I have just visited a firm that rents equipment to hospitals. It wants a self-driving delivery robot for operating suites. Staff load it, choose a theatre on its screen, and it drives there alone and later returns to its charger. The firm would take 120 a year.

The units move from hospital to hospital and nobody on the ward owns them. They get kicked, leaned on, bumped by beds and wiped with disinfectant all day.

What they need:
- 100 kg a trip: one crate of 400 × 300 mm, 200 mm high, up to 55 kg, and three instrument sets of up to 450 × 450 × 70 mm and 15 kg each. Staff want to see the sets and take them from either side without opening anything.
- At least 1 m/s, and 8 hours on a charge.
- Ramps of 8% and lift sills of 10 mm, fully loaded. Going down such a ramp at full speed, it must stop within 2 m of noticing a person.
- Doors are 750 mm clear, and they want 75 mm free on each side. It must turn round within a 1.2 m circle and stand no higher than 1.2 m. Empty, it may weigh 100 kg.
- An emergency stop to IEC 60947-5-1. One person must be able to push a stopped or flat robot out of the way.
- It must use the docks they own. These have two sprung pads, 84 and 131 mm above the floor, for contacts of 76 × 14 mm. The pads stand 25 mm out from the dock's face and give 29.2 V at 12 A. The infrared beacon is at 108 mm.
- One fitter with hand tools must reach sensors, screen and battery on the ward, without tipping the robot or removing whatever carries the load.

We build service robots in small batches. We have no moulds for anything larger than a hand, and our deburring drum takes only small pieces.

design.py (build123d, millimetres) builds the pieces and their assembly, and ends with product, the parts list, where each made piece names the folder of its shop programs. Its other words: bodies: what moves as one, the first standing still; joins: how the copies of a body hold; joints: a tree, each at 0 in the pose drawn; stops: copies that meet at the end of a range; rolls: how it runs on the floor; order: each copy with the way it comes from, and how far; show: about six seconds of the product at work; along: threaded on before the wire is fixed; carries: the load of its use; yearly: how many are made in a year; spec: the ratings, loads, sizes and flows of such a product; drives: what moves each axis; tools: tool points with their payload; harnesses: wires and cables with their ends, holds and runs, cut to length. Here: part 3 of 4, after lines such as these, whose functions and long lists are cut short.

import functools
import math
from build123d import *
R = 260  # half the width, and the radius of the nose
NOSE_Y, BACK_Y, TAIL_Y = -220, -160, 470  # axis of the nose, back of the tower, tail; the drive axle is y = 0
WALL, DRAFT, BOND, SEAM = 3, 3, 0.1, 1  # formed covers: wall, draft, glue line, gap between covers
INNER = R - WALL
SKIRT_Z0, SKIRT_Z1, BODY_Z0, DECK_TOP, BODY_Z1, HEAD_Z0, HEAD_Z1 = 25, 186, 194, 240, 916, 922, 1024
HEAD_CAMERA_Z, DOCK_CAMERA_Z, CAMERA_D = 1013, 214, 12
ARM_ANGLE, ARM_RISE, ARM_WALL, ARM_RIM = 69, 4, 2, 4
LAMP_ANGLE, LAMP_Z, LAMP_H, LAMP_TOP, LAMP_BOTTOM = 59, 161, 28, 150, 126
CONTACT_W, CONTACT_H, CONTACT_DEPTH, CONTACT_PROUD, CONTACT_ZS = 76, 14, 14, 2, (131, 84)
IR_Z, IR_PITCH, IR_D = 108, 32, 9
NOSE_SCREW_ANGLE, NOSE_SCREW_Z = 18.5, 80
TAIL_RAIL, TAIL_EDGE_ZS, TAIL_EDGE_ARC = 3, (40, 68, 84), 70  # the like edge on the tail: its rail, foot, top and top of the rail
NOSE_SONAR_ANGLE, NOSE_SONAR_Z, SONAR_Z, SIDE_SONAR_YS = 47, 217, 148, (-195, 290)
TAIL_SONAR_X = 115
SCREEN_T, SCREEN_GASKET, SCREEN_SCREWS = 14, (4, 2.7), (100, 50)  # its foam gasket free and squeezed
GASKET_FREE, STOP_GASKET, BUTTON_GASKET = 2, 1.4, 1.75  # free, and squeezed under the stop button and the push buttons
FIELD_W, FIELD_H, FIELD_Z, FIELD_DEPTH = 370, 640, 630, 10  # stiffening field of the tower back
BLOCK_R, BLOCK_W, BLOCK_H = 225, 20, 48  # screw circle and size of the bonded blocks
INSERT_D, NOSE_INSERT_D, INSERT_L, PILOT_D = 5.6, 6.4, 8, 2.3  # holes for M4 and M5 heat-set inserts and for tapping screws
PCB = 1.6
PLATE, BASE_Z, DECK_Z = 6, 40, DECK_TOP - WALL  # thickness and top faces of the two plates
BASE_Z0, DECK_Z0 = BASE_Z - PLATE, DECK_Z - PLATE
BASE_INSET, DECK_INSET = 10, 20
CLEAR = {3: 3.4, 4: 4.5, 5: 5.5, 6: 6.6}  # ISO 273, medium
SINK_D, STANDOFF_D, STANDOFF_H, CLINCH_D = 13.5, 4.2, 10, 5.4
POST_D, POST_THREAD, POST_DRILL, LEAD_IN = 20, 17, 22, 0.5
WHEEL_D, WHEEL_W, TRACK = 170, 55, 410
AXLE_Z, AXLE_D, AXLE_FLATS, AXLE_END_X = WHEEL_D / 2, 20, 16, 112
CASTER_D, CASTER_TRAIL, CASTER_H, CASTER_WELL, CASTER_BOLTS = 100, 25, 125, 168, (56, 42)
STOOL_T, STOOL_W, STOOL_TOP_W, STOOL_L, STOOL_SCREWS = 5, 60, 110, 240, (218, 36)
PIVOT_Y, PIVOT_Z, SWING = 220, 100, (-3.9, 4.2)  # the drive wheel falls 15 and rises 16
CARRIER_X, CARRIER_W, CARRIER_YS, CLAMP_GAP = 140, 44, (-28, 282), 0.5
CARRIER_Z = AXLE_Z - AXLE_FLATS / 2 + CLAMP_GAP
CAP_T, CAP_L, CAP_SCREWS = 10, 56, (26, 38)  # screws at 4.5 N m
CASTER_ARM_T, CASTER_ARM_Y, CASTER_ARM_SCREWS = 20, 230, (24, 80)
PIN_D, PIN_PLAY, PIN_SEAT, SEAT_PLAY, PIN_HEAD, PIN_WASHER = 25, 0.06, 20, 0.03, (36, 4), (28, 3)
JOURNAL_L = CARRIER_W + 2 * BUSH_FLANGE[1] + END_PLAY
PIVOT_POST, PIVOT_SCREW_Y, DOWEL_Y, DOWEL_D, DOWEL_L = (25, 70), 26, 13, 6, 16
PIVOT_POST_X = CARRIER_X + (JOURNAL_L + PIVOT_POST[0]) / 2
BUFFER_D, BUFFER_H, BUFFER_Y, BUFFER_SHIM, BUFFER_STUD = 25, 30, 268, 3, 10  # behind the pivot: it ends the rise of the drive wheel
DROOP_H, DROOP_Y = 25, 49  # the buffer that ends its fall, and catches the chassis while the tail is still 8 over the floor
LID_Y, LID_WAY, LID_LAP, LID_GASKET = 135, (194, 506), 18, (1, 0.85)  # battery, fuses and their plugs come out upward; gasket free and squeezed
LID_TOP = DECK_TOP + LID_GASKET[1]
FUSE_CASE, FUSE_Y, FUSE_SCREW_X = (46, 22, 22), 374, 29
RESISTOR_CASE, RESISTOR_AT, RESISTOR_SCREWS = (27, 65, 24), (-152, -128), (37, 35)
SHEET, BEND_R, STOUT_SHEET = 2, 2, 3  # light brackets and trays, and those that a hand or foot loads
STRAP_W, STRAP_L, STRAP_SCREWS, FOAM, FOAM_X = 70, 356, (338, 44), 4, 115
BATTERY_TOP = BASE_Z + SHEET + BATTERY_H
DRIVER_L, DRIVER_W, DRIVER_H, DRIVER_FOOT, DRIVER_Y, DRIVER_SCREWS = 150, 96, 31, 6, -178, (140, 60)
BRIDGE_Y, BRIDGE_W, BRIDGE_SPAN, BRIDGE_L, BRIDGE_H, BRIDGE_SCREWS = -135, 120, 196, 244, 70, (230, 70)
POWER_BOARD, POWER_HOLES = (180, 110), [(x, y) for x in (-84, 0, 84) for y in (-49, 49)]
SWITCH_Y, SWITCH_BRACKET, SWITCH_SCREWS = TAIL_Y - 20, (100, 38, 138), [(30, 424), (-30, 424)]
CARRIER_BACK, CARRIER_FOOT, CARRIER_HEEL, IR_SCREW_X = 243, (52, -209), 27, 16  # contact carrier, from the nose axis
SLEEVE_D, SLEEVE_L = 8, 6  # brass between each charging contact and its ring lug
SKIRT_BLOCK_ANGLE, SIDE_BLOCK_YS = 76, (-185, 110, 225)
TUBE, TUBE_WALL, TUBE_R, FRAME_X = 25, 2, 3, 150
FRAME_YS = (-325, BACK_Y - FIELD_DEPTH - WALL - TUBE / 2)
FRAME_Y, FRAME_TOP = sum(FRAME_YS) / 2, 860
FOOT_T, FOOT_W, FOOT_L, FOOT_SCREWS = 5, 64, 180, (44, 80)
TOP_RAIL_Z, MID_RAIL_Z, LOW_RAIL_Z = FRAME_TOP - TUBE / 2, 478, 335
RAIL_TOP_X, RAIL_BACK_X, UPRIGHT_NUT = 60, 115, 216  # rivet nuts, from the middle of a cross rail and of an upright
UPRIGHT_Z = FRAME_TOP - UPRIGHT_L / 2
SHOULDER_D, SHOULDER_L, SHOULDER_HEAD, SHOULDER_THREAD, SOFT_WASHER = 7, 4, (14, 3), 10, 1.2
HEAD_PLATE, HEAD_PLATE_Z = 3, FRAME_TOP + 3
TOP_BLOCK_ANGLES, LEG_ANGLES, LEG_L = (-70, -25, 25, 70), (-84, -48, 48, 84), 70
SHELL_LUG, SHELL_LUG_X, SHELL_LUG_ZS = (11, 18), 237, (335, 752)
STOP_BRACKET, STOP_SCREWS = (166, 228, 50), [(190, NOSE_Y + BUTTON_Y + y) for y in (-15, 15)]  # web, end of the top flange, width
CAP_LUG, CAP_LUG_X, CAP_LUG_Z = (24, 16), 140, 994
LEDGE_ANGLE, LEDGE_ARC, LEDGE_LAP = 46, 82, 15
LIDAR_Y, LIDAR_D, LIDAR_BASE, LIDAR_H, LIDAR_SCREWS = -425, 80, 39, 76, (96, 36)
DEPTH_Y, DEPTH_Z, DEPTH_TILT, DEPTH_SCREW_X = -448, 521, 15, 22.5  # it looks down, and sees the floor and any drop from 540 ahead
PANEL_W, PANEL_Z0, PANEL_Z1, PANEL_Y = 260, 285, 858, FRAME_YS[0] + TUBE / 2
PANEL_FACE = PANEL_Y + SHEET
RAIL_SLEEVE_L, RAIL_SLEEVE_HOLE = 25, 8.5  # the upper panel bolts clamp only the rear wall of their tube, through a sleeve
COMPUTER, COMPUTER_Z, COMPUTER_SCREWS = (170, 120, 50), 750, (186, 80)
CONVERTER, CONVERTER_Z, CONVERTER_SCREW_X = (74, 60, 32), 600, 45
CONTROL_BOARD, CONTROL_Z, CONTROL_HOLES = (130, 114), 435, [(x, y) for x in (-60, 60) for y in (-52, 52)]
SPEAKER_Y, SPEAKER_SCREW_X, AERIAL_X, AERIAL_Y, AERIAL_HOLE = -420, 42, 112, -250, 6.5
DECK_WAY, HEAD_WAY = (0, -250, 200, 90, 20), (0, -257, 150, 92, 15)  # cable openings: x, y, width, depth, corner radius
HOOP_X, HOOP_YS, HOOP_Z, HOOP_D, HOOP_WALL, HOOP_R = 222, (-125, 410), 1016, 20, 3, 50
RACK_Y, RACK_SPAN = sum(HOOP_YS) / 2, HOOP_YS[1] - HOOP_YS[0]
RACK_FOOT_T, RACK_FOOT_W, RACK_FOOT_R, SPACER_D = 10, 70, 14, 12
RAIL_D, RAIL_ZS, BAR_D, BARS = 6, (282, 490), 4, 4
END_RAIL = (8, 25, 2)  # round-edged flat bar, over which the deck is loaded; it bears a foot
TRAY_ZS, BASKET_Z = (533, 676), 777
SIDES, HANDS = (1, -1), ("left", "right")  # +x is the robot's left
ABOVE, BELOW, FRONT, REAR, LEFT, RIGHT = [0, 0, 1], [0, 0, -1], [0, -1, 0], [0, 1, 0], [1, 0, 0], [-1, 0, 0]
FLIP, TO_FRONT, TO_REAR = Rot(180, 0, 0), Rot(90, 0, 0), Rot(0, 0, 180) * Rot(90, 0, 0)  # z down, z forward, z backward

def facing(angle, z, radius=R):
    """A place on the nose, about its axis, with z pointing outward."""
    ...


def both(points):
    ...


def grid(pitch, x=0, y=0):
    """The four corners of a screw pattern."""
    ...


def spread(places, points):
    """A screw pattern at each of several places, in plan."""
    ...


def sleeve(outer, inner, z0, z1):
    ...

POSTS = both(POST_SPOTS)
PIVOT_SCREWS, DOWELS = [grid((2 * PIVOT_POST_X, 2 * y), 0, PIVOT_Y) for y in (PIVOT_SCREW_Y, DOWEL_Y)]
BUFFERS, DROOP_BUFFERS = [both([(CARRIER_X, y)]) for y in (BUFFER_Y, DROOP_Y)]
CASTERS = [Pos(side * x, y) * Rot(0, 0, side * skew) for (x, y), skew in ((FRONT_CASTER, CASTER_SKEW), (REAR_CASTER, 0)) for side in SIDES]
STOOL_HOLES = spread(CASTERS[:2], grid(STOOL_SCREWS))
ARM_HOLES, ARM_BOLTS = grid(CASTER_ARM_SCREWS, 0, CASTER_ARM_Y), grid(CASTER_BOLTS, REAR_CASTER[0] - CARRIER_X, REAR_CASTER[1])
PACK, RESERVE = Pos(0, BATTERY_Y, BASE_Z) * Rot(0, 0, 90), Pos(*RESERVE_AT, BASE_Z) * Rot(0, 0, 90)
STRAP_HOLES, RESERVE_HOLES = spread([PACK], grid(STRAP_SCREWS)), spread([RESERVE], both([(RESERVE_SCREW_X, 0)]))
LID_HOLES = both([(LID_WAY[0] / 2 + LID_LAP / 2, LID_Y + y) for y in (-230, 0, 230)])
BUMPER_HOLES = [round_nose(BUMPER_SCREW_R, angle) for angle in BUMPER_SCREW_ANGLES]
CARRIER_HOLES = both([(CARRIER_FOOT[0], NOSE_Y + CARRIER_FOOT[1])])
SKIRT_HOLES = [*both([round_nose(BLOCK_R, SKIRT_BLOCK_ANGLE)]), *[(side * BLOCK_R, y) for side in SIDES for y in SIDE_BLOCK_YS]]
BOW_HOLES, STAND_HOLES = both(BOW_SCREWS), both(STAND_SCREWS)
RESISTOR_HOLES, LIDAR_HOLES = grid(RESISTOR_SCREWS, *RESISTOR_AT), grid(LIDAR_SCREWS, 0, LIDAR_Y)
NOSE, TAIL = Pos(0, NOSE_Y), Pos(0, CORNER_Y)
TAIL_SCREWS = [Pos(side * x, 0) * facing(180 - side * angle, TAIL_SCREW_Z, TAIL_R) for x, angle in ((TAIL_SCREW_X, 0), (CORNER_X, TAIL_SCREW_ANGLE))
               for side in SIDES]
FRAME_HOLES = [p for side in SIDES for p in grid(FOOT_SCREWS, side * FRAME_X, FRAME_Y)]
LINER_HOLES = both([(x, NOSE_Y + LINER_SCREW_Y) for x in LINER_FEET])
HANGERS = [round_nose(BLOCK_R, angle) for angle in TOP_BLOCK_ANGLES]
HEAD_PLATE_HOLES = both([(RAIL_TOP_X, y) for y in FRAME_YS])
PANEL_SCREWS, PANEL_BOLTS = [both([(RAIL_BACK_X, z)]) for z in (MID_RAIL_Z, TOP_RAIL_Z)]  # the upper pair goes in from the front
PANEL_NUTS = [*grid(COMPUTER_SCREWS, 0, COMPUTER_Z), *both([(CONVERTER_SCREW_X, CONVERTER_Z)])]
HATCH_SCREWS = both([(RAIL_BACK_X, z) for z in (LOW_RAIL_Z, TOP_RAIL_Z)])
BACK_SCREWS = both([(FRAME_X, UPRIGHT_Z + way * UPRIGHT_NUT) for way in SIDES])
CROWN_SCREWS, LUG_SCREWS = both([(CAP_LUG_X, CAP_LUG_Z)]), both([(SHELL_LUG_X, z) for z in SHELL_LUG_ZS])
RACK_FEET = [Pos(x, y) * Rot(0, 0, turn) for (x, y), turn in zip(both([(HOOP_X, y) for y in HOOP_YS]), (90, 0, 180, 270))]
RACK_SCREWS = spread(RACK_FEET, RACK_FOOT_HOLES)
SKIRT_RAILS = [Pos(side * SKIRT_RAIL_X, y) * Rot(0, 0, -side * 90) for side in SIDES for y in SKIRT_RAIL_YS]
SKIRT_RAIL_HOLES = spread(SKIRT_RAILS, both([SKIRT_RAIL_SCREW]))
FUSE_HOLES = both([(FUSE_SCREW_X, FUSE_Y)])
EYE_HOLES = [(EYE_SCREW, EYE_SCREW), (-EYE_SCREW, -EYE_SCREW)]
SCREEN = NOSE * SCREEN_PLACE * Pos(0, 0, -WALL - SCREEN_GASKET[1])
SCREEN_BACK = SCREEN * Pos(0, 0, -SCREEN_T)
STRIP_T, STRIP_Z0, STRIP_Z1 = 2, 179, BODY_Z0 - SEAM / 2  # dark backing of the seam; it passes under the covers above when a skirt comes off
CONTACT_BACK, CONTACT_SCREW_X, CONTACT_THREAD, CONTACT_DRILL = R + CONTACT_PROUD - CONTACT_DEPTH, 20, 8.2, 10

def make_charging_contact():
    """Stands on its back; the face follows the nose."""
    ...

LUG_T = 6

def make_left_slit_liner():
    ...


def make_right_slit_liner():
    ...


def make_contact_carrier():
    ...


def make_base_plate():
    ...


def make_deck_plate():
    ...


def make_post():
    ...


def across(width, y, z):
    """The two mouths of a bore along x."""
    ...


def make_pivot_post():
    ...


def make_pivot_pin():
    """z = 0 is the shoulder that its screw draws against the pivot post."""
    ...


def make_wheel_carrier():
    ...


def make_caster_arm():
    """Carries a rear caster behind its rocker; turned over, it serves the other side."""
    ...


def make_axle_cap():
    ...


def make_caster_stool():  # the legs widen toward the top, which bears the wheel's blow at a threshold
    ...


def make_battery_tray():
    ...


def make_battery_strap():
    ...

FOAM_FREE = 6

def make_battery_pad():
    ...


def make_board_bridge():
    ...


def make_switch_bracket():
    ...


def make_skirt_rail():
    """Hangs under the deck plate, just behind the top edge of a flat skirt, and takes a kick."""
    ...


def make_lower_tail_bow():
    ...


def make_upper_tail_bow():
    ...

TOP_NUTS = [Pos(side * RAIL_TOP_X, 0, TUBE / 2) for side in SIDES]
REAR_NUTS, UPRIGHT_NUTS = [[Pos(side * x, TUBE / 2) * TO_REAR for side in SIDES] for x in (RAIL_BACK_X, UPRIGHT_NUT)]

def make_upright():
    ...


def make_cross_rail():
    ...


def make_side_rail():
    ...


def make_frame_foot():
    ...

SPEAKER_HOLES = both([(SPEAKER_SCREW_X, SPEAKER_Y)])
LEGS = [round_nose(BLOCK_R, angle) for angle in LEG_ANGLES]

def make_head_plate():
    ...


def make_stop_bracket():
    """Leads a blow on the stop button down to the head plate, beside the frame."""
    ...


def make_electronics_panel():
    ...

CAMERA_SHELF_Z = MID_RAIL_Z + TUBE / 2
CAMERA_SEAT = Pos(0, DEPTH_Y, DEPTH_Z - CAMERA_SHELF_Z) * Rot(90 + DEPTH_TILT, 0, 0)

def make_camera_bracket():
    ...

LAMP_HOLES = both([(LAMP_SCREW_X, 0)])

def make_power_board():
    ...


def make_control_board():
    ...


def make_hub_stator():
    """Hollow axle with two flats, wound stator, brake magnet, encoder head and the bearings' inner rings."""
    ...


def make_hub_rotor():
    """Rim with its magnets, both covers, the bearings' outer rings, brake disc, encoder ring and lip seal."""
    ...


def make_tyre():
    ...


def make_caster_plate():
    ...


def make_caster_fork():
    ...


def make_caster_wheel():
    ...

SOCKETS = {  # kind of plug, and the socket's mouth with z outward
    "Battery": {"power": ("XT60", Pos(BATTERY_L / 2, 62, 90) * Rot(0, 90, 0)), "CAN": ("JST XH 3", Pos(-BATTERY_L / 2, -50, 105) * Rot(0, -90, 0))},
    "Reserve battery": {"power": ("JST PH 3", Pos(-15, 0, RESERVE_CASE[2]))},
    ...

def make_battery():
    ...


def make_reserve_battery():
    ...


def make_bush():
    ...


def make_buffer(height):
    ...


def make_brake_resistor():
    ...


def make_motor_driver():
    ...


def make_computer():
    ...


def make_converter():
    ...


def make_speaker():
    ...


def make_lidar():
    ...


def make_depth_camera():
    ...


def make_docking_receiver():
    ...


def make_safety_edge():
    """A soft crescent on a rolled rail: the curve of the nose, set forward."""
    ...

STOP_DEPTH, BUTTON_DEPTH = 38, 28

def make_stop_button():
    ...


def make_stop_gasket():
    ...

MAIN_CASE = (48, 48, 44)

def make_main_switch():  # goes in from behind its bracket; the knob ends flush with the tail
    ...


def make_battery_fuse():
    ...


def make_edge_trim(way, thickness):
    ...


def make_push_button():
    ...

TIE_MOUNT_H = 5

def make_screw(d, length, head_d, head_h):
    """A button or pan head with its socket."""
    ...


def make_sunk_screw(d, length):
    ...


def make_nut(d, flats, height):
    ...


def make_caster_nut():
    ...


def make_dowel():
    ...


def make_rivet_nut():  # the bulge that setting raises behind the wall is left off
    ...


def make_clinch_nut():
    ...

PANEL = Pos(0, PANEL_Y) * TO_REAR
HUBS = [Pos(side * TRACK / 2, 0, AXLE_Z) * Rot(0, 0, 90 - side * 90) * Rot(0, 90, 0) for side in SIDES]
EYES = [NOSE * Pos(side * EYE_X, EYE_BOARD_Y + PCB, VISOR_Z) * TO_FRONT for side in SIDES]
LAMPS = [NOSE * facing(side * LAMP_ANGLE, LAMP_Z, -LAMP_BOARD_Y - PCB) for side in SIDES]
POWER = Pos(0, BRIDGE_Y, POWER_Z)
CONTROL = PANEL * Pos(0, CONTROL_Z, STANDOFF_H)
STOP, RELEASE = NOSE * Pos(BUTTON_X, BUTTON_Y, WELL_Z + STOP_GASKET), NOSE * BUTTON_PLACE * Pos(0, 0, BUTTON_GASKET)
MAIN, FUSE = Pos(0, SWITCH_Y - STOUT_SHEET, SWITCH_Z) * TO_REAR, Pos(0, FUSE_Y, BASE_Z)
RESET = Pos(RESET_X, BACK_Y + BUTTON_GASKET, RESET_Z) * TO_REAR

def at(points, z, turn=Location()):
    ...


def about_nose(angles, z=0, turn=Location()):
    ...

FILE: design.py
SKIRT_BLOCKS = [Pos(x, y, BASE_Z) * Rot(0, 0, angle) * Pos(0, BLOCK_R)
                for (x, y), angle in zip(SKIRT_HOLES, (SKIRT_BLOCK_ANGLE, -SKIRT_BLOCK_ANGLE, *[90] * 3, *[-90] * 3))]
BLOCKS = SKIRT_BLOCKS + about_nose(TOP_BLOCK_ANGLES, HEAD_PLATE_Z - SHOULDER_L, Rot(0, 180, 0)) + about_nose(LEG_ANGLES, HEAD_PLATE_Z + LEG_L)
CAP_LUGS = [Pos(side * CAP_LUG_X, BACK_Y - WALL - CAP_LUG[1] / 2) * Rot(0, 0, 90 - side * 90) for side in SIDES]
FIELD_SEATS, HATCH_SEATS, CROWN_SEATS, LUG_SEATS = [  # where the shoulder screws come tight, inside the tower back
    [Pos(x, BACK_Y - WALL - sunk, z) * TO_REAR for x, z in screws]
    for screws, sunk in ((BACK_SCREWS, FIELD_DEPTH), (HATCH_SCREWS, FIELD_DEPTH), (CROWN_SCREWS, 0), (LUG_SCREWS, 0))]
ROCKERS = at(both([(CARRIER_X, 0)]), CARRIER_Z)
PINS = across(2 * CARRIER_X + JOURNAL_L, PIVOT_Y, PIVOT_Z)
DEPTH = Pos(0, 0, CAMERA_SHELF_Z) * CAMERA_SEAT
SONARS = [place for side in SIDES for place in (NOSE * facing(side * NOSE_SONAR_ANGLE, NOSE_SONAR_Z),
                                                *[Pos(side * R, y, SONAR_Z) * Rot(0, 0, side * 90) * TO_FRONT for y in SIDE_SONAR_YS],
                                                 Pos(side * TAIL_SONAR_X, TAIL_Y, SONAR_Z) * TO_REAR)]
CAMERAS = [NOSE * facing(0, z) for z in (HEAD_CAMERA_Z, DOCK_CAMERA_Z)]
SWIVELS = [Pos(place.position) for place in CASTERS]
FENCE_X = HOOP_X - (HOOP_D + RAIL_D) / 2
TERMINALS = [Pos(-CONTACT_SCREW_X, NOSE_Y - CONTACT_BACK + SLEEVE_L, z) * TO_REAR for z in CONTACT_ZS]  # the ring lug's 0.8 under each head is left out
UPRIGHTS = at(both([(FRAME_X, y) for y in FRAME_YS]), UPRIGHT_Z, Rot(0, 90, 0))
CROSS_RAILS = [Pos(0, FRAME_YS[k], z) for k, z in ((0, MID_RAIL_Z), (0, TOP_RAIL_Z), (1, LOW_RAIL_Z), (1, TOP_RAIL_Z))]
RIVET_NUTS = [*[(f"Cross rail-{k}", CROSS_RAILS[k - 1] * nut) for k in (1, 2, 3, 4) for nut in REAR_NUTS * (k != 2) + TOP_NUTS * (k != 3)],
              *[(f"Upright-{k}", UPRIGHTS[k - 1] * nut) for k in (3, 4) for nut in UPRIGHT_NUTS]]

PLACES = {
    "Base plate": [Pos(0, 0, BASE_Z0)],
    "Deck plate": [Pos(0, 0, DECK_Z0)],
    "Deck grommet": at([DECK_WAY[:2]], DECK_Z0),
    "Skirt rail": [place * Pos(0, 0, DECK_Z0) for place in SKIRT_RAILS],
    "Rail screw": at(SKIRT_RAIL_HOLES, DECK_Z0 - STOUT_SHEET, FLIP),
    "Lower tail bow": [Pos(0, 0, BASE_Z)],
    "Upper tail bow": [Pos(0, 0, DECK_Z0) * Rot(0, 180, 0)],
    "Bow screw": at(BOW_HOLES, BASE_Z + STOUT_SHEET) + at(BOW_HOLES, DECK_Z0 - STOUT_SHEET, FLIP),
    "Post": at(POSTS, BASE_Z),
    "Pivot post": at(both([(PIVOT_POST_X, PIVOT_Y)]), BASE_Z),
    "Dowel": at(DOWELS, BASE_Z0),
    "Base screw": at(POSTS + PIVOT_SCREWS, BASE_Z0, FLIP),
    "Deck screw": at(POSTS + PIVOT_SCREWS, DECK_Z),
    "Lower buffer": at(BUFFERS, BASE_Z + BUFFER_SHIM),
    "Buffer washer": at(BUFFERS, BASE_Z),
    "Droop buffer": at(DROOP_BUFFERS, BASE_Z),
    "Pivot pin": PINS,
    "Pin washer": [place * Pos(0, 0, PIVOT_POST[0]) for place in PINS],
    "Pin screw": [place * Pos(0, 0, PIVOT_POST[0] + PIN_WASHER[1]) for place in PINS],
    "Wheel carrier": ROCKERS,
    "Bush": [place * mouth for place in ROCKERS for mouth in across(CARRIER_W, PIVOT_Y, PIVOT_Z - CARRIER_Z)],
    "Caster arm": [Pos(CARRIER_X, 0, CASTER_H), Pos(-CARRIER_X, 0, CASTER_H + CASTER_ARM_T) * Rot(0, 180, 0)],
    "Arm screw": at(spread(ROCKERS, ARM_HOLES), CASTER_H + CASTER_ARM_T),
    "Axle cap": at(both([(CARRIER_X, 0)]), CARRIER_Z - CLAMP_GAP - CAP_T),
    "Cap screw": at(spread(ROCKERS, grid(CAP_SCREWS)), CARRIER_Z - CLAMP_GAP - CAP_T, FLIP),
    "Hub stator": HUBS,
    "Hub rotor": HUBS,
    "Tyre": HUBS,
    "Caster stool": [place * Pos(0, 0, BASE_Z) for place in CASTERS[:2]],
    "Stool screw": at(STOOL_HOLES, BASE_Z + STOOL_T),
    "Caster plate": CASTERS,
    "Caster fork": SWIVELS,
    "Caster wheel": [place * Pos(0, CASTER_TRAIL, CASTER_D / 2) * Rot(0, 90, 0) for place in SWIVELS],
    "Caster screw": [place * Pos(x, y, CASTER_H + STOOL_T) for place in CASTERS[:2] for x, y in grid(CASTER_BOLTS)],
    "Rear caster screw": [place * Pos(x, y, CASTER_H + CASTER_ARM_T) for place in CASTERS[2:] for x, y in grid(CASTER_BOLTS)],
    "Caster nut": [place * Pos(x, y, CASTER_H - 3) * FLIP for place in CASTERS for x, y in grid(CASTER_BOLTS)],
    "Battery tray": [PACK],
    "Battery": [PACK * Pos(0, 0, SHEET)],
    "Battery pad": at(spread([PACK], both([(FOAM_X, 0)])), BATTERY_TOP + FOAM - FOAM_FREE),
    "Battery strap": [PACK * Pos(0, 0, SHEET)],
    "Strap screw": at(STRAP_HOLES, BASE_Z + 2 * SHEET),
    "Reserve battery": [RESERVE],
    "Reserve screw": at(RESERVE_HOLES, BASE_Z + 2),
    "Motor driver": [Pos(0, DRIVER_Y, BASE_Z)],
    "Driver screw": at(grid(DRIVER_SCREWS, 0, DRIVER_Y), BASE_Z + DRIVER_FOOT),
    "Brake resistor": at([RESISTOR_AT], BASE_Z),
    "Resistor screw": at(RESISTOR_HOLES, BASE_Z + 2),
    "Board bridge": [Pos(0, BRIDGE_Y, BASE_Z)],
    "Bridge screw": at(grid(BRIDGE_SCREWS, 0, BRIDGE_Y), BASE_Z + SHEET),
    "Standoff": [board * Pos(x, y, -STANDOFF_H) for board, spots in ((POWER, POWER_HOLES), (CONTROL, CONTROL_HOLES)) for x, y in spots],
    "Power board": [POWER],
    "Control board": [CONTROL],
    "Board screw": [board * Pos(x, y, PCB) for board, spots in ((POWER, POWER_HOLES), (CONTROL, CONTROL_HOLES)) for x, y in spots],
    "Switch bracket": [Pos(0, 0, BASE_Z)],
    "Bracket screw": at(SWITCH_SCREWS, BASE_Z + STOUT_SHEET),
    "Main switch": [MAIN],
    "Battery fuse": [FUSE],
    "Fuse screw": at(FUSE_HOLES, BASE_Z + 2),
    "Push button": [RELEASE, RESET],
    "Stop button": [STOP],
    "Stop gasket": [STOP],
    "Button gasket": [RELEASE, RESET],
    "Switch nut": [MAIN * Pos(0, 0, STOUT_SHEET), STOP * Pos(0, 0, -STOP_GASKET - WALL - STOUT_SHEET) * FLIP],

    "Stop bracket": [Pos(0, 0, HEAD_PLATE_Z)],
    "Stop screw": at(STOP_SCREWS, FRAME_TOP, FLIP),
    "Button nut": [RELEASE * Pos(0, 0, -BUTTON_GASKET - WALL - BOND) * FLIP, RESET * Pos(0, 0, -BUTTON_GASKET - WALL) * FLIP],
    "Safety edge": [NOSE],
    "Edge screw": at(BUMPER_HOLES, BASE_Z0 - 2, FLIP),
    "Contact carrier": [NOSE],
    "Carrier screw": at(CARRIER_HOLES, BASE_Z + LUG_T),
    "Charging contact": [NOSE * facing(0, z, CONTACT_BACK) for z in CONTACT_ZS],
    "Contact sleeve": TERMINALS,
    "Contact screw": [Pos(CONTACT_SCREW_X, NOSE_Y - CARRIER_BACK, z) * TO_REAR for z in CONTACT_ZS] + TERMINALS,
    "Docking receiver": [NOSE * facing(0, IR_Z, CARRIER_BACK)],
    "Receiver screw": [Pos(side * IR_SCREW_X, NOSE_Y - CARRIER_BACK + 2, IR_Z) * TO_REAR for side in SIDES],
    "Nose insert": [NOSE * facing(side * NOSE_SCREW_ANGLE, NOSE_SCREW_Z, INNER - 2 * BOND) for side in SIDES],
    "Nose screw": [NOSE * facing(side * NOSE_SCREW_ANGLE, NOSE_SCREW_Z) for side in SIDES],
    "Lidar": [Pos(0, LIDAR_Y, DECK_Z)],
    "Lidar screw": at(LIDAR_HOLES, DECK_Z + 2),
    "Left slit liner": [NOSE],
    "Right slit liner": [NOSE],
    "Liner screw": at(LINER_HOLES, DECK_Z + LUG_T),
    "Frame foot": at(both([(FRAME_X, FRAME_Y)]), DECK_Z),
    "Upright": UPRIGHTS,
    "Cross rail": CROSS_RAILS,
    "Rivet nut": [place for _, place in RIVET_NUTS],
    "Side rail": [Pos(side * FRAME_X, FRAME_Y, z) * Rot(0, 0, 90) for z in (MID_RAIL_Z, TOP_RAIL_Z) for side in SIDES],
    "Frame screw": at(FRAME_HOLES, DECK_Z + FOOT_T),
    "Electronics panel": [PANEL],
    "Panel screw": [PANEL * Pos(x, z, SHEET) for x, z in PANEL_SCREWS],
    "Rail sleeve": [PANEL * Pos(x, z, -TUBE_WALL) * FLIP for x, z in PANEL_BOLTS],
    "Panel bolt": [PANEL * Pos(x, z, -TUBE_WALL - RAIL_SLEEVE_L) * FLIP for x, z in PANEL_BOLTS],
    "Clinch nut": [*[PANEL * Pos(x, z) * FLIP for x, z in PANEL_NUTS], *[PANEL * Pos(x, z, SHEET) for x, z in PANEL_BOLTS],
                   *at(SPEAKER_HOLES, FRAME_TOP, FLIP), *at(STOP_SCREWS + STAND_HOLES, HEAD_PLATE_Z + STOUT_SHEET)],
    "Computer": [PANEL * Pos(0, COMPUTER_Z, SHEET)],
    "Converter": [PANEL * Pos(0, CONVERTER_Z, SHEET)],
    "Unit screw": [PANEL * Pos(x, z, SHEET + 2) for x, z in PANEL_NUTS],
    "Camera bracket": [Pos(0, 0, CAMERA_SHELF_Z)],
    "Shelf screw": at(both([(RAIL_TOP_X, FRAME_YS[0])]), CAMERA_SHELF_Z + HEAD_PLATE),
    "Depth camera": [DEPTH],
    "Camera screw": [DEPTH * Pos(side * DEPTH_SCREW_X, 0, -HEAD_PLATE) * FLIP for side in SIDES],
    "Head plate": [Pos(0, 0, FRAME_TOP)],
    "Head grommet": at([HEAD_WAY[:2]], FRAME_TOP),
    "Plate screw": at(HEAD_PLATE_HOLES, HEAD_PLATE_Z),
    "Speaker": [Pos(0, SPEAKER_Y, HEAD_PLATE_Z)],
    "Speaker screw": at(SPEAKER_HOLES, HEAD_PLATE_Z + 2),
    "Aerial": at(both([(AERIAL_X, AERIAL_Y)]), HEAD_PLATE_Z),
    "Aerial nut": at(both([(AERIAL_X, AERIAL_Y)]), FRAME_TOP, FLIP),
    "Front skirt": [NOSE],
    "Front seam strip": [NOSE],
    "Corner lens": about_nose((LAMP_ANGLE, -LAMP_ANGLE)),
    "Light bar": about_nose((LAMP_ANGLE, -LAMP_ANGLE)),
    "Lamp board": LAMPS,
    "Lamp screw": [place * Pos(x, y) * FLIP for place in LAMPS for x, y in LAMP_HOLES],
    "Left skirt": [Location()],
    "Right skirt": [Location()],
    "Side seam strip": [Plane.YZ.offset(x).location for x in (INNER - BOND - STRIP_T, BOND - INNER)],
    "Tail cover": [TAIL],
    "Tail safety edge": [TAIL],
    "Tail screw": [TAIL * place * Pos(0, 0, TAIL_RAIL) for place in TAIL_SCREWS],
    "Shell block": BLOCKS,
    "Block insert": [place * Pos(0, -BLOCK_R) * FLIP for place in BLOCKS] + CROWN_SEATS + LUG_SEATS,
    "Skirt screw": at(SKIRT_HOLES, BASE_Z0, FLIP),
    "Sonar": SONARS,
    "Body shell": [NOSE],
    "Left side pad": about_nose([ARM_ANGLE]),
    "Right side pad": about_nose([-ARM_ANGLE]),
    "Neck liner": [NOSE],
    "Depth window": [NOSE],
    "Shell lug": [NOSE * Pos(0, 0, z) * Rot(0, 90 - side * 90, 0) for z in SHELL_LUG_ZS for side in SIDES],
    "Lug screw": LUG_SEATS,
    "Shell screw": at(HANGERS, HEAD_PLATE_Z - SHOULDER_L),
    "Camera": CAMERAS,
    "Head band": [NOSE],
    "Head spacer": at(LEGS, HEAD_PLATE_Z),
    "Head stud": at(LEGS, HEAD_PLATE_Z + LEG_L + INSERT_L),
    "Head screw": at(LEGS, FRAME_TOP, FLIP),
    "Cap ledge": about_nose((LEDGE_ANGLE, -LEDGE_ANGLE)),
    "Cap lug": CAP_LUGS,
    "Visor frame": [NOSE],
    "Visor": [NOSE],
    "Left eye ring": [NOSE],
    "Right eye ring": [NOSE],
    "Eye board": EYES,
    "Eye screw": [place * Pos(x, y) * FLIP for place in EYES for x, y in EYE_HOLES],
    "Top cap": [NOSE],
    "Touch screen": [SCREEN],
    "Screen gasket": [SCREEN],
    "Screen stand": [SCREEN_BACK],
    "Screen screw": [SCREEN_BACK * place for place in at(grid(SCREEN_SCREWS), -STOUT_SHEET, FLIP)],
    "Stand screw": at(STAND_HOLES, FRAME_TOP, FLIP),
    "Tower back": [NOSE],
    "Back screw": FIELD_SEATS + CROWN_SEATS,
    "Hatch": [Pos(0, BACK_Y - FIELD_DEPTH) * TO_REAR],
    "Hatch screw": HATCH_SEATS,
    "Cover washer": [place * Pos(0, 0, SHOULDER_L) for place in FIELD_SEATS + CROWN_SEATS + LUG_SEATS]
                    + [place * Pos(0, 0, SHOULDER_L + SHEET) for place in HATCH_SEATS],
    "Deck cover": [Location()],
    "Lid gasket": [Pos(0, 0, DECK_Z + LID_GASKET[1] - LID_GASKET[0])],
    "Deck lid": [Pos(0, 0, DECK_Z + LID_GASKET[1])],
    "Lid screw": at(LID_HOLES, LID_TOP),
    "Spacer": at(RACK_SCREWS, DECK_Z),
    "Rack foot": [place * Pos(0, 0, DECK_TOP) for place in RACK_FEET],
    "Rack screw": at(RACK_SCREWS, DECK_TOP + RACK_FOOT_T),
    "Hoop": [Pos(0, y, DECK_TOP + RACK_FOOT_T) for y in HOOP_YS],
    "Runner": [Pos(0, y + side * HOOP_D / 2, z - SHEET) * Rot(0, 0, 90 - side * 90) for z in (*TRAY_ZS, BASKET_Z) for y, side in zip(HOOP_YS, SIDES)],
    "Fence rail": [Pos(side * FENCE_X, RACK_Y, z) * TO_FRONT for side in SIDES for z in RAIL_ZS],
    "End rail": [Pos(0, HOOP_YS[1] + (HOOP_D + END_RAIL[0]) / 2, RAIL_ZS[0] + (RAIL_D - END_RAIL[1]) / 2)],
    "Fence bar": [Pos(side * (FENCE_X + (RAIL_D + BAR_D) / 2), HOOP_YS[0] + RACK_SPAN * (k + 1) / (BARS + 1), sum(RAIL_ZS) / 2) for side in SIDES
                  for k in range(BARS)],
    "Tray": [Pos(0, RACK_Y, z) for z in TRAY_ZS],
    "Basket": [Pos(0, RACK_Y, BASKET_Z)],
}


# ---------------------------------------------------------------- wiring
# Rails:  VBAT 25.6 V from the battery through its 30 A fuse and one pole of the main switch, to four branch fuses on the power board;
#         VDRIVE 25.6 V 20 A, fused 25 A, behind both stop relays, the second of which closes once the precharge relay has charged the driver;
#         VDOCK 29.2 V 12 A, fused 15 A, from the contacts through the other pole and an ideal diode that the dock itself powers;
#         VCTL 25.6 V 2 A for coils, brakes and the driver's logic; VRESERVE 25.6 V 0.8 A from the reserve battery, which VCTL keeps charged;
#         +12V 10 A from the converter, fused 5 A for the computer and 2 A for sensors and lamps; +5V 1 A on the control board.
# Motors: each on its channel of the driver (15 A, 30 A peak), with Hall sensors, encoder and thermistor, by its motor harness. Logic and
#         encoders stay on through every stop. What the motors give back while the relays are open goes into the brake resistor.
# Brakes: lifted from VCTL through the stop button and two relays in series, one of each channel, once the motors hold; power board J7 and
#         J8, in the motor harnesses. The controller reads the voltage behind each contact, and tries each alone before it drives.
#         The release button on the head lifts them while it is held, but only with the stop button pressed or on a dead robot.
# Stop:   two channels, each with a contact of the stop button, both safety edges, the controller's watchdog and a field output of the lidar.
#         Any of these drops its channel's relays in the supply of drives and brakes, without software; stop, lidar supply, nose and left
#         sonar harnesses. The lidar first calls the driver's quick stop, and drops the relays 1.2 s later, when the robot stands.
#         The stop button has a latch of its own, which only the reset button in the tower back sets; eyes harness.
# Fields: the lidar reads both wheels' speed, and two complementary wires choose docking or travel; if they disagree it stops the robot.
#         Its field reaches 0.7 m beyond the nose up to 0.6 m/s and 1.8 m above, and a warning field beyond it slows the robot first.
#         Nose and tail move at 0.1 m/s at most when it docks, backs or turns on the spot, and stop within the stroke of their safety edges.
#         It slows to that speed before every other turn too. When faster, it only corrects its course, with nose and tail at 0.01 m/s sideways.
#         The lidar sees nothing behind the tower; the flanks have the sonars only.
# Inputs: sonars on RS485, safety edges, reset button and docking receiver at the control board; driver and battery gauge on CAN. CAN and
#         speed pairs have no ground wire, so that no motor current returns by them. Lidar on Ethernet, depth camera, cameras and screen
#         on USB, all at the computer. There is no fan.
TIES, HARNESSES = [], []


def xyz(vector):
    return [round(v, 3) + 0 for v in vector]


def end(copy, by, place, **more):
    """A wire end at a place whose z is the way out."""
    frame = Plane(place)
    return {"on": copy, "by": by, "at": xyz(frame.origin), "out": xyz(frame.z_dir), "row": xyz(frame.x_dir), **more}


def plug(name, socket, k=1, **more):
    by, place = SOCKETS[name][socket]
    return end(f"{name}-{k}", by, PLACES[name][k - 1] * place, **more)


def header(board, ref, k=1, **more):
    return {"board": f"{board} board-{k}", "ref": ref, **more}


def tie(host, point, normal, along, bundle):
    """Sticks a mount on a face and ties a bundle of this diameter to it."""
    TIES.append((host, Plane(point, Vector(along).cross(Vector(normal)), normal).location))
    return {"tie": f"Tie mount-{len(TIES)}", "at": xyz(Vector(point) + Vector(normal) * (TIE_MOUNT_H + bundle / 2)), "along": along}


def on_base(x, y, bundle=4):
    return tie("Base plate-1", (x, y, BASE_Z), ABOVE, REAR, bundle)


def under_deck(x, y, bundle=4, along=REAR):
    return tie("Deck plate-1", (x, y, DECK_Z0), BELOW, along, bundle)


def on_panel(x, z, bundle=4):
    return tie("Electronics panel-1", (x, PANEL_FACE, z), REAR, ABOVE, bundle)


def on_head_plate(x, y, bundle=4, along=REAR):
    return tie("Head plate-1", (x, y, HEAD_PLATE_Z), ABOVE, along, bundle)


COLOURS = ("white", "yellow", "green", "blue", "orange", "violet", "grey", "brown", "pink")


def wires(a, b, nets, size, amps, pin_a=1, pin_b=1):
    """One wire for each net, from pin to pin."""
    colour = lambda k, net: "black" if "GND" in net else "red" if net[0] in "+V" else COLOURS[k % len(COLOURS)]
    return [[net, f"{a}.{pin_a + k}", f"{b}.{pin_b + k}", f"{size} {colour(k, net)}", amps] for k, net in enumerate(nets)]


def covered(cover, *via):
    return {"via": list(via), "cover": cover}


def harness(name, after, ends, runs, *sets, **more):
    """A run lists ends, free lengths, lead points and ties; the ties are numbered here."""
    runs = [run if isinstance(run, dict) else {"via": run} for run in runs]
    label = lambda hold: "tie " + hold["tie"].rpartition("-")[2]
    holds = {label(item): item for run in runs for item in run["via"] if isinstance(item, dict)}
    runs = [{**run, "via": [label(item) if isinstance(item, dict) else item for item in run["via"]]} for run in runs]
    HARNESSES.append({"name": name, "after": after, "ends": ends, "holds": holds, "runs": runs, "wires": [wire for one in sets for wire in one],
                      **more})


def patch(name, after, kind, d, amps, a, b, *way):
    """A ready-made cable."""
    harness(name, after, {"a": a, "b": b}, [["a", *way, "b"]], cables=[{"kind": kind, "d": d, "from": "a", "to": "b", "amps": amps}])


def row(*ties):
    """Ties in line, with 2 mm of slack from each to the next."""
    return [ties[0], *[item for a, b in zip(ties, ties[1:]) for item in (round(math.dist(a["at"], b["at"])) + 2, b)]]


def down_panel(x, bundle):
    """From the lower edge of the control board to its tie above the deck."""
    return [108, [x, PANEL_Y + 34, CONTROL_Z - 72], on_panel(x, PANEL_Z0 + 12, bundle)]


OPEN_BASE, DECKED, TOWER, SCREENED, SKIRTED = "@charging port", "Deck screw-1", "Plate screw-1", "Stand screw-1", "Edge screw-1"
CAN, SONAR_BUS = ("CANH", "CANL"), ("+12V_IO", "GND", "RS485_A", "RS485_B")
BOARD_LINK = ["GND", "GO", *[f"{relay}_COIL" for relay in ("DRIVE", "PRE", "RUN", "BRAKE_A", "BRAKE_B")],
              *[f"{rail}_SENSE" for rail in ("DRIVE", "DOCK", "MID", "LIFT", "BRAKE", "RELEASE", "STOP_A", "STOP_B")]]
LIDAR_LINK, DRIVER_LINK = ["+12V_IO", "GND", "OSSD_A", "OSSD_B", "FIELD_A", "FIELD_B"], ["VCTL", "STOP_B", "GO"]

trunk = row(*[under_deck(-124, y, 9) for y in (325, 215, 105, -5)])
line, load, dock_line, dock_load = [end("Main switch-1", "screw", MAIN * Pos(x, y, -MAIN_CASE[2]) * FLIP) for y in (-12, 12) for x in (-14, 14)]
fuse_in, fuse_out = [end("Battery fuse-1", "screw", FUSE * Pos(x, 0, FUSE_CASE[2])) for x in (-14, 14)]
harness("Battery", DECKED, {"pack": plug("Battery", "power"), "board": header("Power", "J1"), "fuse": fuse_in, "switch": load},
        [["fuse", 115, "pack"], ["pack", 160, [-85, 375, 180], trunk[0]], ["switch", 190, [-45, 372, 150], [-85, 372, 195], *trunk, 180, [-75, -75, 210], "board"]],
        wires("pack", "board", ["GND"], "AWG12 silicone", 22), wires("pack", "fuse", ["VPACK"], "AWG12 silicone", 22, 2),
        wires("switch", "board", ["VBAT"], "AWG12 silicone", 22, 1, 2))
harness("Fuse link", DECKED, {"fuse": fuse_out, "switch": line}, [["fuse", 88, "switch"]], wires("fuse", "switch", ["VFUSED"], "AWG12 silicone", 22))
harness("Drive supply", OPEN_BASE, {"board": header("Power", "J2"), "driver": plug("Motor driver", "power")},
        [["board", 320, [70, -140, 195], [60, -225, 165], [40, -265, 95], "driver"]], wires("board", "driver", ["GND", "VDRIVE"], "AWG12 silicone", 20))
harness("Driver logic", OPEN_BASE, {"board": header("Power", "J11"), "driver": plug("Motor driver", "logic")},
        [covered("twisted", "board", 145, [-20, -212, 135], [-20, -245, 85], "driver")], wires("board", "driver", DRIVER_LINK, "AWG24", 0.25))
harness("Brake resistor", OPEN_BASE,
        {"resistor": end("Brake resistor-1", "lead", PLACES["Brake resistor"][0] * Pos(0, -RESISTOR_CASE[1] / 2, 12) * TO_FRONT, pitch=8),
         "driver": plug("Motor driver", "resistor")},
        [["resistor", 70, tie("Board bridge-1", (-BRIDGE_SPAN / 2 - SHEET, BRIDGE_Y - 48, 80), RIGHT, ABOVE, 5), 160, [-80, -215, 105], [-42, -250, 80],
          "driver"]], wires("resistor", "driver", ["VCHOPPER", "CHOPPER"], "AWG18 silicone", 3))
trunk, fork = row(on_base(-10, -400, 6), on_base(-10, -300, 6)), under_deck(-107, -135, 6)
aft = row(fork, *[under_deck(-107, y, 6) for y in (-25, 80, 185, 285)])
harness("Charging", DECKED,
        {"board": header("Power", "J3"), "line": dock_line, "load": dock_load,
         **{name: {"on": f"Contact screw-{k}", "by": "ring M4", "at": xyz(place.position), "out": out, "row": REAR}
            for name, k, place, out in zip(("plus", "minus"), (3, 4), TERMINALS, (ABOVE, BELOW))}},
        [["plus", 150, [-20, -440, 150], [-16, -425, 70], trunk[0]],
         ["minus", 80, *trunk, 285, [-22, -265, 95], [-75, -215, 170], *aft, 200, [-70, 362, 212], [-20, 370, 175], "load"],
         [fork, 130, [-80, -165, 190], "board"], [aft[-1], 215, [-60, 350, 215], [5, 365, 180], "line"]],
        wires("minus", "board", ["GND"], "AWG16 silicone", 12), wires("plus", "line", ["VCONTACT"], "AWG16 silicone", 12),
        wires("load", "board", ["VDOCK"], "AWG16 silicone", 12, 1, 2))
for k, (hand, side) in enumerate(zip(HANDS, SIDES)):
    fork = on_base(side * 38, -60, 8)
    harness(f"{hand.title()} motor", "Driver screw-1",
            {"motor": end(f"Hub stator-{k + 1}", "lead", HUBS[k] * Pos(0, 0, AXLE_END_X - TRACK / 2) * FLIP, pitch=0),
             "phases": plug("Motor driver", f"{hand} motor"),
             "encoder": plug("Motor driver", f"{hand} encoder"), "brake": header("Power", f"J{7 + k}", after=OPEN_BASE)},
            [covered("braid", "motor", 128, [side * 55, -8, 70], fork), [fork, 65, "phases"], covered("twisted", fork, 75, "encoder"),
             [fork, 195, [side * 58, -62, 95], [side * 70, -68, 145], "brake"]],
            wires("motor", "phases", [f"PHASE_{p}" for p in "UVW"], "AWG16 silicone", 11),
            wires("motor", "encoder", ["+5V_ENC", "GND_ENC", "ENC_A", "ENC_B", "HALL_U", "HALL_V", "HALL_W", "NTC"], "AWG28 flex", 0.1, 4),
            wires("motor", "brake", ["BRAKE", "GND"], "AWG24 flex", 0.4, 12))
harness("Battery gauge", DECKED, {"driver": plug("Motor driver", "CAN out"), "pack": plug("Battery", "CAN")},
        [covered("twisted", "driver", 75, on_base(0, -60, 3), 160, [15, -15, 115], "pack")], wires("driver", "pack", CAN, "AWG24", 0.1))
harness("Drive bus", TOWER, {"board": header("Control", "J5"), "driver": plug("Motor driver", "CAN in")},
        [covered("twisted", "board", *down_panel(-46, 3), 140, [-44, -285, 235],
                 {"tie": "Post-2", "at": [POSTS[1][0], POSTS[1][1] + POST_D / 2 + 1.5, 170], "along": ABOVE}, 150, [-12, -275, 85], "driver")],
        wires("board", "driver", CAN, "AWG24", 0.1))
harness("Board link", TOWER, {"control": header("Control", "J4"), "power": header("Power", "J6")},
        [covered("ties", "control", *down_panel(-1, 5), 150, [0, -260, 235], under_deck(0, -190, 5), 120, "power")],
        wires("control", "power", BOARD_LINK, "AWG26", 0.2))
harness("Reserve", OPEN_BASE, {"pack": plug("Reserve battery", "power"), "board": header("Power", "J10")},
        [covered("twisted", "pack", 145, [115, -160, 150], "board")], wires("pack", "board", ["VRESERVE", "GND"], "AWG24", 0.8))
harness("Converter supply", TOWER, {"board": header("Power", "J4"), "converter": plug("Converter", "in")},
        [["board", 125, under_deck(-30, -190, 5), 160, [-55, -265, 238], *row(*[on_panel(-77, z, 5) for z in (297, 390, 480)]), 115, "converter"]],
        wires("board", "converter", ["VAUX", "GND"], "AWG18", 2.5))
harness("Control supply", TOWER, {"converter": plug("Converter", "out"), "board": header("Control", "J1")},
        [["converter", 165, [35, -262, 480], "board"]], wires("converter", "board", ["+12V", "GND"], "AWG18", 4.5))
fork = on_panel(64, CONVERTER_Z - 10, 5)
harness("Computer", TOWER, {"supply": header("Control", "J2"), "serial": header("Control", "J10"),
                            "inlet": plug("Computer", "power"), "port": plug("Computer", "serial")},
        [["supply", 160, [52, -268, 485], fork, 100, "inlet"], ["serial", 165, [30, -278, 480], fork, 110, "port"]],
        wires("supply", "inlet", ["+12V_PC", "GND"], "AWG18", 3), wires("serial", "port", ["UART_TX>PC_RX", "UART_RX>PC_TX", "GND"], "AWG26", 0.1))
harness("Lidar supply", TOWER, {"board": header("Control", "J3"), "lidar": plug("Lidar", "power")},
        [covered("twisted", "board", 125, [66, PANEL_Y + 34, CONTROL_Z - 55], on_panel(66, PANEL_Z0 + 12), 115, [40, -325, 260], "lidar")],
        wires("board", "lidar", LIDAR_LINK, "AWG24", 0.5))
harness("Wheel speed", TOWER, {"driver": plug("Motor driver", "speed"), "lidar": plug("Lidar", "speed")},
        [covered("twisted", "driver", 160, [18, -275, 85], {"tie": "Post-1", "at": [POSTS[0][0], POSTS[0][1] + POST_D / 2 + 1.5, 170], "along": ABOVE},
                 140, [25, -278, 232], tie("Deck plate-1", (0, -330, DECK_Z), ABOVE, REAR, 3), 58, "lidar")],
        wires("driver", "lidar", [f"{hand.upper()}_{line}" for hand in HANDS for line in ("A_P", "A_N", "B_P", "B_N")], "AWG28", 0.1))
fork = under_deck(-12, -340)
harness("Nose", SKIRTED,
        {"board": header("Control", "J8"), "left": header("Lamp", "J1"), "right": header("Lamp", "J1", 2),
         "receiver": plug("Docking receiver", "signal"),
         "edge": end("Safety edge-1", "lead", NOSE * facing(5, BASE_Z + 7, R - BASE_INSET + 0.5) * FLIP, pitch=0)},
        [covered("braid", "board", *down_panel(-24, 4), 145, [-15, -280, 240], [-12, -295, 220], fork), [fork, 180, [-5, -400, 140], "receiver"],
         covered("twisted", fork, 230, [15, -385, 90], on_base(22, -425, 2), 50, "edge"),
         *[covered("twisted", fork, length, under_deck(side * 100, -365, 2, LEFT), 145, [side * 150, -325, 175], hand)
           for hand, side, length in zip(HANDS, SIDES, (130, 105))]],
        wires("board", "left", ["+12V_IO", "LAMP_L>LAMP"], "AWG26", 0.1), wires("board", "right", ["+12V_IO", "LAMP_R>LAMP"], "AWG26", 0.1, 3),
        wires("board", "receiver", ["+5V", "IR", "GND"], "AWG26", 0.1, 5), wires("board", "edge", ["EDGE", "GND"], "AWG26", 0.1, 8))
for k, (hand, side) in enumerate(zip(HANDS, SIDES)):
    chain, fork = ["board", "s1", "s2", "s3", "s4"], under_deck(side * 125, -250, 3, LEFT)
    trunk = row(*[under_deck(side * 148, y, 3) for y in (-160, -50, 65, 180, 290)])
    drop = down_panel((41, 20)[k], 3)
    ends = {"board": header("Control", f"J{6 + k}", keyed="one bus: either socket serves"),
            **{f"s{n}": plug("Sonar", "bus", 4 * k + n) for n in range(1, 5)}}
    runs = [covered("twisted", "board", *drop, (145, 195)[k], [side * 70, -262, 235], fork, 110, *trunk, 225, [side * 125, 410, 205], "s4"),
            covered("twisted", fork, 190, [side * 165, -290, 205], [side * 140, -345, 205], "s1"),
            covered("twisted", fork, 190, [side * 170, -215, 150], "s2"),
            covered("twisted", trunk[-1], 160, [side * 195, 315, 195], "s3")]
    sets = [wires(a, b, SONAR_BUS, "AWG26", 0.1) for a, b in zip(chain, chain[1:])]
    if hand == "left":  # the pair of the tail's safety edge goes with it
        ends |= {"guard": header("Control", "J12"), "edge": plug("Tail safety edge", "signal")}
        post = {"tie": "Post-7", "at": [POSTS[6][0], POSTS[6][1] + POST_D / 2 + 1, 150], "along": ABOVE}
        runs += [covered("twisted", "guard", 120, [52, PANEL_Y + 40, CONTROL_Z - 68], drop[-1]),
                 covered("twisted", trunk[-1], 145, under_deck(100, 405, 2, LEFT), 105, post, 130, [66, 428, 70], "edge")]
        sets += [wires("guard", "edge", ["EDGE", "GND"], "AWG26", 0.1)]
    harness(f"{hand.title()} sonars", SKIRTED, ends, runs, *sets)


def to_head(k, bundle):
    """Up a rear upright, past its side rail, and through the head plate."""
    side = SIDES[k]
    climb = [tie(f"Upright-{3 + k}", (side * FRAME_X, FRAME_YS[1] - TUBE / 2, z), FRONT, ABOVE, bundle) for z in (310, 420, 540, 660, 780)]
    return [[side * 65, -230, 240], *row(*climb[:2]), 140, [side * 128, -208, MID_RAIL_Z], *row(*climb[2:]), 220, [side * 60, -230, 850],
            [side * 80, -222, 878], on_head_plate(side * 120, -225, bundle, LEFT)]


harness("Stop", TOWER, {"board": header("Power", "J5"), "button": end("Stop button-1", "ferrule", STOP * Pos(0, 0, -STOP_DEPTH) * FLIP, pitch=4)},
        [covered("yellow braid", "board", 120, under_deck(34, -190), 185, *to_head(0, 4), 235, [165, -265, 890], [195, -255, 935], "button")],
        wires("board", "button", ["VCTL", "STOP_A", "VCTL", "STOP_B"], "AWG24", 0.9))
harness("Brake release", TOWER,
        {"board": header("Power", "J9"), "button": end("Push button-1", "spade 2.8", RELEASE * Pos(0, 0, -BUTTON_DEPTH) * FLIP, pitch=7)},
        [covered("twisted", "board", 120, under_deck(-74, -190, 3), 175, *to_head(1, 3), 245, [-175, -265, 925], "button")],
        wires("board", "button", ["VRELEASE", "RELEASE"], "AWG24", 0.8))
trunk, fork = row(*[on_panel(-119, z, 3) for z in (560, 680, 800)]), on_head_plate(-45, -335, 3)
harness("Eyes", TOWER, {"board": header("Control", "J9"), "left": header("Eye", "J1"), "right": header("Eye", "J1", 2),
                        "reset": end("Push button-2", "spade 2.8", RESET * Pos(0, 0, -BUTTON_DEPTH) * FLIP, pitch=7)},
        [covered("ties", "board", 165, [-55, -270, 480], *trunk, 150, [-60, -285, 855], fork),
         covered("twisted", fork, 235, [-60, -398, 885], [-100, -402, 900], [-115, -375, 940], "right"),
         covered("twisted", fork, 125, [-25, -380, 875], on_head_plate(45, -392, 2, LEFT), 195, [95, -404, 885], [118, -375, 935], "left"),
         covered("twisted", trunk[-1], 195, [-62, -260, 845], [-45, -228, 872], on_head_plate(-10, -196, 2, LEFT), 215, [15, -215, 910],
                 [-55, -235, 960], "reset")],
        wires("board", "right", ["+12V_IO", "EYES"], "AWG26", 0.1), wires("board", "left", ["+12V_IO", "EYES"], "AWG26", 0.1, 3),
        wires("board", "reset", ["+12V_IO", "RESET"], "AWG24", 0.1, 5))
harness("Speaker", TOWER, {"speaker": end("Speaker-1", "lead", Pos(0, SPEAKER_Y + 13, HEAD_PLATE_Z + 10) * TO_REAR, pitch=0),
                           "computer": plug("Computer", "speaker")},
        [covered("twisted", "speaker", 80, on_head_plate(-20, -335, 3), 110, "computer")],
        wires("speaker", "computer", ["SPEAKER_P", "SPEAKER_N"], "AWG24", 0.9))
patch("Lidar data", TOWER, "Cat6 slim patch cable", 4, 0.1, plug("Computer", "lidar"), plug("Lidar", "data"), 80,
      *row(*[on_panel(-98, z) for z in (600, 460, 320)]), 145, [-60, -315, 262])
patch("Depth camera", TOWER, "USB cable", 4, 0.5, plug("Computer", "depth camera"), plug("Depth camera", "data"),
      125, [160, -295, 705], tie("Upright-1", (FRAME_X + TUBE / 2, FRAME_YS[0], 660), LEFT, ABOVE, 4), 270, [130, -380, 600], [45, -445, 590])
patch("Dock camera", SKIRTED, "USB cable", 3, 0.1, plug("Camera", "data", 2), plug("Computer", "dock camera"),
      190, [10, -395, 175], under_deck(12, -325, 3), 190, [20, -290, 222], [55, -275, 250], *row(*[on_panel(98, z, 3) for z in (320, 460, 600)]), 80)
patch("Head camera", SCREENED, "USB cable", 3, 0.1, plug("Camera", "data"), plug("Computer", "head camera"),
      265, [0, -425, 975], [25, -350, 940], on_head_plate(30, -335, 3), 80, [30, -297, 870])
patch("Screen", SCREENED, "USB cable", 4, 1, plug("Computer", "screen"), plug("Touch screen", "data"), 193)
for k, (hand, side) in enumerate(zip(HANDS, SIDES)):
    patch(f"{hand.title()} aerial", TOWER, "coax RG178", 1.8, 0.1, plug("Computer", f"{hand} aerial"),
          end(f"Aerial-{k + 1}", "SMA", PLACES["Aerial"][k] * Pos(0, 0, -11) * FLIP), 90, [side * 118, -265, 795])
PLACES["Tie mount"] = [place for _, place in TIES]


def placed(name, piece):
    return [place * piece for place in PLACES[name]]


HEADS = {"ISO7380 M4": (7.6, 2.2), "ISO7380 M5": (9.5, 2.75), "ISO7380 M6": (10.5, 3.3), "ISO7045 M3": (5.6, 2.4), "TAPPING 2.9": (5.5, 2.4)}


@functools.cache
def standard_screw(name):
    kind, length = name.split("x")
    return make_screw(float(kind.split()[1].lstrip("M")), float(length), *HEADS[kind])


if __name__ == "__main__":
    assembly = Compound(children=[
        *placed("Base plate", make_base_plate()),  # Base plate
        *placed("Deck plate", make_deck_plate()),  # Deck plate
        *placed("Deck grommet", make_edge_trim(DECK_WAY, PLATE)),  # Deck grommet
        *placed("Skirt rail", make_skirt_rail()),  # Skirt rail
        *placed("Rail screw", standard_screw("ISO7380 M4x8")),  # Rail screw
        *placed("Lower tail bow", make_lower_tail_bow()),  # Lower tail bow
        *placed("Upper tail bow", make_upper_tail_bow()),  # Upper tail bow
        *placed("Bow screw", standard_screw("ISO7380 M4x8")),  # Bow screw
        *placed("Post", make_post()),  # Post
        *placed("Pivot post", make_pivot_post()),  # Pivot post
        *placed("Dowel", make_dowel()),  # Dowel
        *placed("Base screw", standard_screw("ISO7380 M6x20")),  # Base screw
        *placed("Deck screw", make_sunk_screw(6, 20)),  # Deck screw
        *placed("Lower buffer", make_buffer(BUFFER_H)),  # Lower buffer
        *placed("Buffer washer", sleeve(BUFFER_D, CLEAR[6], 0, BUFFER_SHIM)),  # Buffer washer
        *placed("Droop buffer", make_buffer(DROOP_H)),  # Droop buffer
        *placed("Pivot pin", make_pivot_pin()),  # Pivot pin
        *placed("Pin washer", sleeve(PIN_WASHER[0], CLEAR[6], 0, PIN_WASHER[1])),  # Pin washer
        *placed("Pin screw", standard_screw("ISO7380 M6x16")),  # Pin screw
        *placed("Wheel carrier", make_wheel_carrier()),  # Wheel carrier
        *placed("Bush", make_bush()),  # Bush
        *placed("Caster arm", make_caster_arm()),  # Caster arm
        *placed("Arm screw", standard_screw("ISO7380 M6x30")),  # Arm screw
        *placed("Axle cap", make_axle_cap()),  # Axle cap
        *placed("Cap screw", standard_screw("ISO7380 M6x20")),  # Cap screw
        *placed("Hub stator", make_hub_stator()),  # Hub stator
        *placed("Hub rotor", make_hub_rotor()),  # Hub rotor
        *placed("Tyre", make_tyre()),  # Tyre
        *placed("Caster stool", make_caster_stool()),  # Caster stool
        *placed("Stool screw", standard_screw("ISO7380 M6x12")),  # Stool screw
        *placed("Caster plate", make_caster_plate()),  # Caster plate
        *placed("Caster fork", make_caster_fork()),  # Caster fork
        *placed("Caster wheel", make_caster_wheel()),  # Caster wheel
        *placed("Caster screw", standard_screw("ISO7380 M6x16")),  # Caster screw
        *placed("Rear caster screw", standard_screw("ISO7380 M6x35")),  # Rear caster screw
        *placed("Caster nut", make_caster_nut()),  # Caster nut

        *placed("Battery tray", make_battery_tray()),  # Battery tray
        *placed("Battery", make_battery()),  # Battery
        *placed("Battery pad", make_battery_pad()),  # Battery pad
        *placed("Battery strap", make_battery_strap()),  # Battery strap
        *placed("Strap screw", standard_screw("ISO7380 M6x12")),  # Strap screw
        *placed("Reserve battery", make_reserve_battery()),  # Reserve battery
        *placed("Reserve screw", standard_screw("ISO7380 M4x8")),  # Reserve screw
        *placed("Motor driver", make_motor_driver()),  # Motor driver
        *placed("Driver screw", standard_screw("ISO7380 M4x12")),  # Driver screw
        *placed("Brake resistor", make_brake_resistor()),  # Brake resistor
        *placed("Resistor screw", standard_screw("ISO7380 M4x8")),  # Resistor screw
        *placed("Board bridge", make_board_bridge()),  # Board bridge
        *placed("Bridge screw", standard_screw("ISO7380 M4x8")),  # Bridge screw
        *placed("Standoff", sleeve(STANDOFF_D, 3, 0, STANDOFF_H)),  # Standoff
        *placed("Power board", make_power_board()),  # Power board
        *placed("Control board", make_control_board()),  # Control board
        *placed("Board screw", standard_screw("ISO7045 M3x8")),  # Board screw
        *placed("Switch bracket", make_switch_bracket()),  # Switch bracket
        *placed("Bracket screw", standard_screw("ISO7380 M4x8")),  # Bracket screw
        *placed("Main switch", make_main_switch()),  # Main switch
        *placed("Battery fuse", make_battery_fuse()),  # Battery fuse
        *placed("Fuse screw", standard_screw("ISO7380 M4x8")),  # Fuse screw
        *placed("Push button", make_push_button()),  # Push button
        *placed("Stop button", make_stop_button()),  # Stop button
        *placed("Stop gasket", make_stop_gasket()),  # Stop gasket
        *placed("Button gasket", sleeve(22, 19, -GASKET_FREE, 0)),  # Button gasket
        *placed("Switch nut", make_nut(22, 26, 4)),  # Switch nut
        *placed("Stop bracket", make_stop_bracket()),  # Stop bracket
        *placed("Stop screw", standard_screw("ISO7380 M4x12")),  # Stop screw
        *placed("Button nut", make_nut(19, 22, 3)),  # Button nut
        *placed("Safety edge", make_safety_edge()),  # Safety edge
        *placed("Edge screw", standard_screw("ISO7380 M4x8")),  # Edge screw
        *placed("Contact carrier", make_contact_carrier()),  # Contact carrier
        *placed("Carrier screw", standard_screw("ISO7380 M4x12")),  # Carrier screw
        *placed("Charging contact", make_charging_contact()),  # Charging contact
        *placed("Contact sleeve", sleeve(SLEEVE_D, 4.3, -SLEEVE_L, 0)),  # Contact sleeve
        *placed("Contact screw", standard_screw("ISO7380 M4x12")),  # Contact screw
        *placed("Docking receiver", make_docking_receiver()),  # Docking receiver
        *placed("Receiver screw", standard_screw("TAPPING 2.9x9.5")),  # Receiver screw
        *placed("Nose insert", sleeve(NOSE_INSERT_D, 5, -INSERT_L, 0)),  # Nose insert
        *placed("Nose screw", standard_screw("ISO7380 M5x10")),  # Nose screw
        *placed("Lidar", make_lidar()),  # Lidar
        *placed("Lidar screw", standard_screw("ISO7380 M4x8")),  # Lidar screw
        *placed("Left slit liner", make_left_slit_liner()),  # Left slit liner
        *placed("Right slit liner", make_right_slit_liner()),  # Right slit liner
        *placed("Liner screw", standard_screw("ISO7380 M4x12")),  # Liner screw
        *placed("Frame foot", make_frame_foot()),  # Frame foot
        *placed("Upright", make_upright()),  # Upright
        *placed("Cross rail", make_cross_rail()),  # Cross rail
        *placed("Rivet nut", make_rivet_nut()),  # Rivet nut
        *placed("Side rail", make_side_rail()),  # Side rail
        *placed("Frame screw", standard_screw("ISO7380 M6x12")),  # Frame screw
        *placed("Electronics panel", make_electronics_panel()),  # Electronics panel
        *placed("Panel screw", standard_screw("ISO7380 M4x12")),  # Panel screw
        *placed("Rail sleeve", sleeve(SLEEVE_D, 4.3, 0, RAIL_SLEEVE_L)),  # Rail sleeve
        *placed("Panel bolt", standard_screw("ISO7380 M4x35")),  # Panel bolt
        *placed("Clinch nut", make_clinch_nut()),  # Clinch nut
        *placed("Computer", make_computer()),  # Computer
        *placed("Converter", make_converter()),  # Converter
        *placed("Unit screw", standard_screw("ISO7380 M4x8")),  # Unit screw
        *placed("Camera bracket", make_camera_bracket()),  # Camera bracket
        *placed("Shelf screw", standard_screw("ISO7380 M4x12")),  # Shelf screw
        *placed("Depth camera", make_depth_camera()),  # Depth camera
        *placed("Camera screw", standard_screw("ISO7045 M3x8")),  # Camera screw
        *placed("Head plate", make_head_plate()),  # Head plate
        *placed("Head grommet", make_edge_trim(HEAD_WAY, HEAD_PLATE)),  # Head grommet
        *placed("Plate screw", standard_screw("ISO7380 M4x12")),  # Plate screw
        *placed("Speaker", make_speaker()),  # Speaker
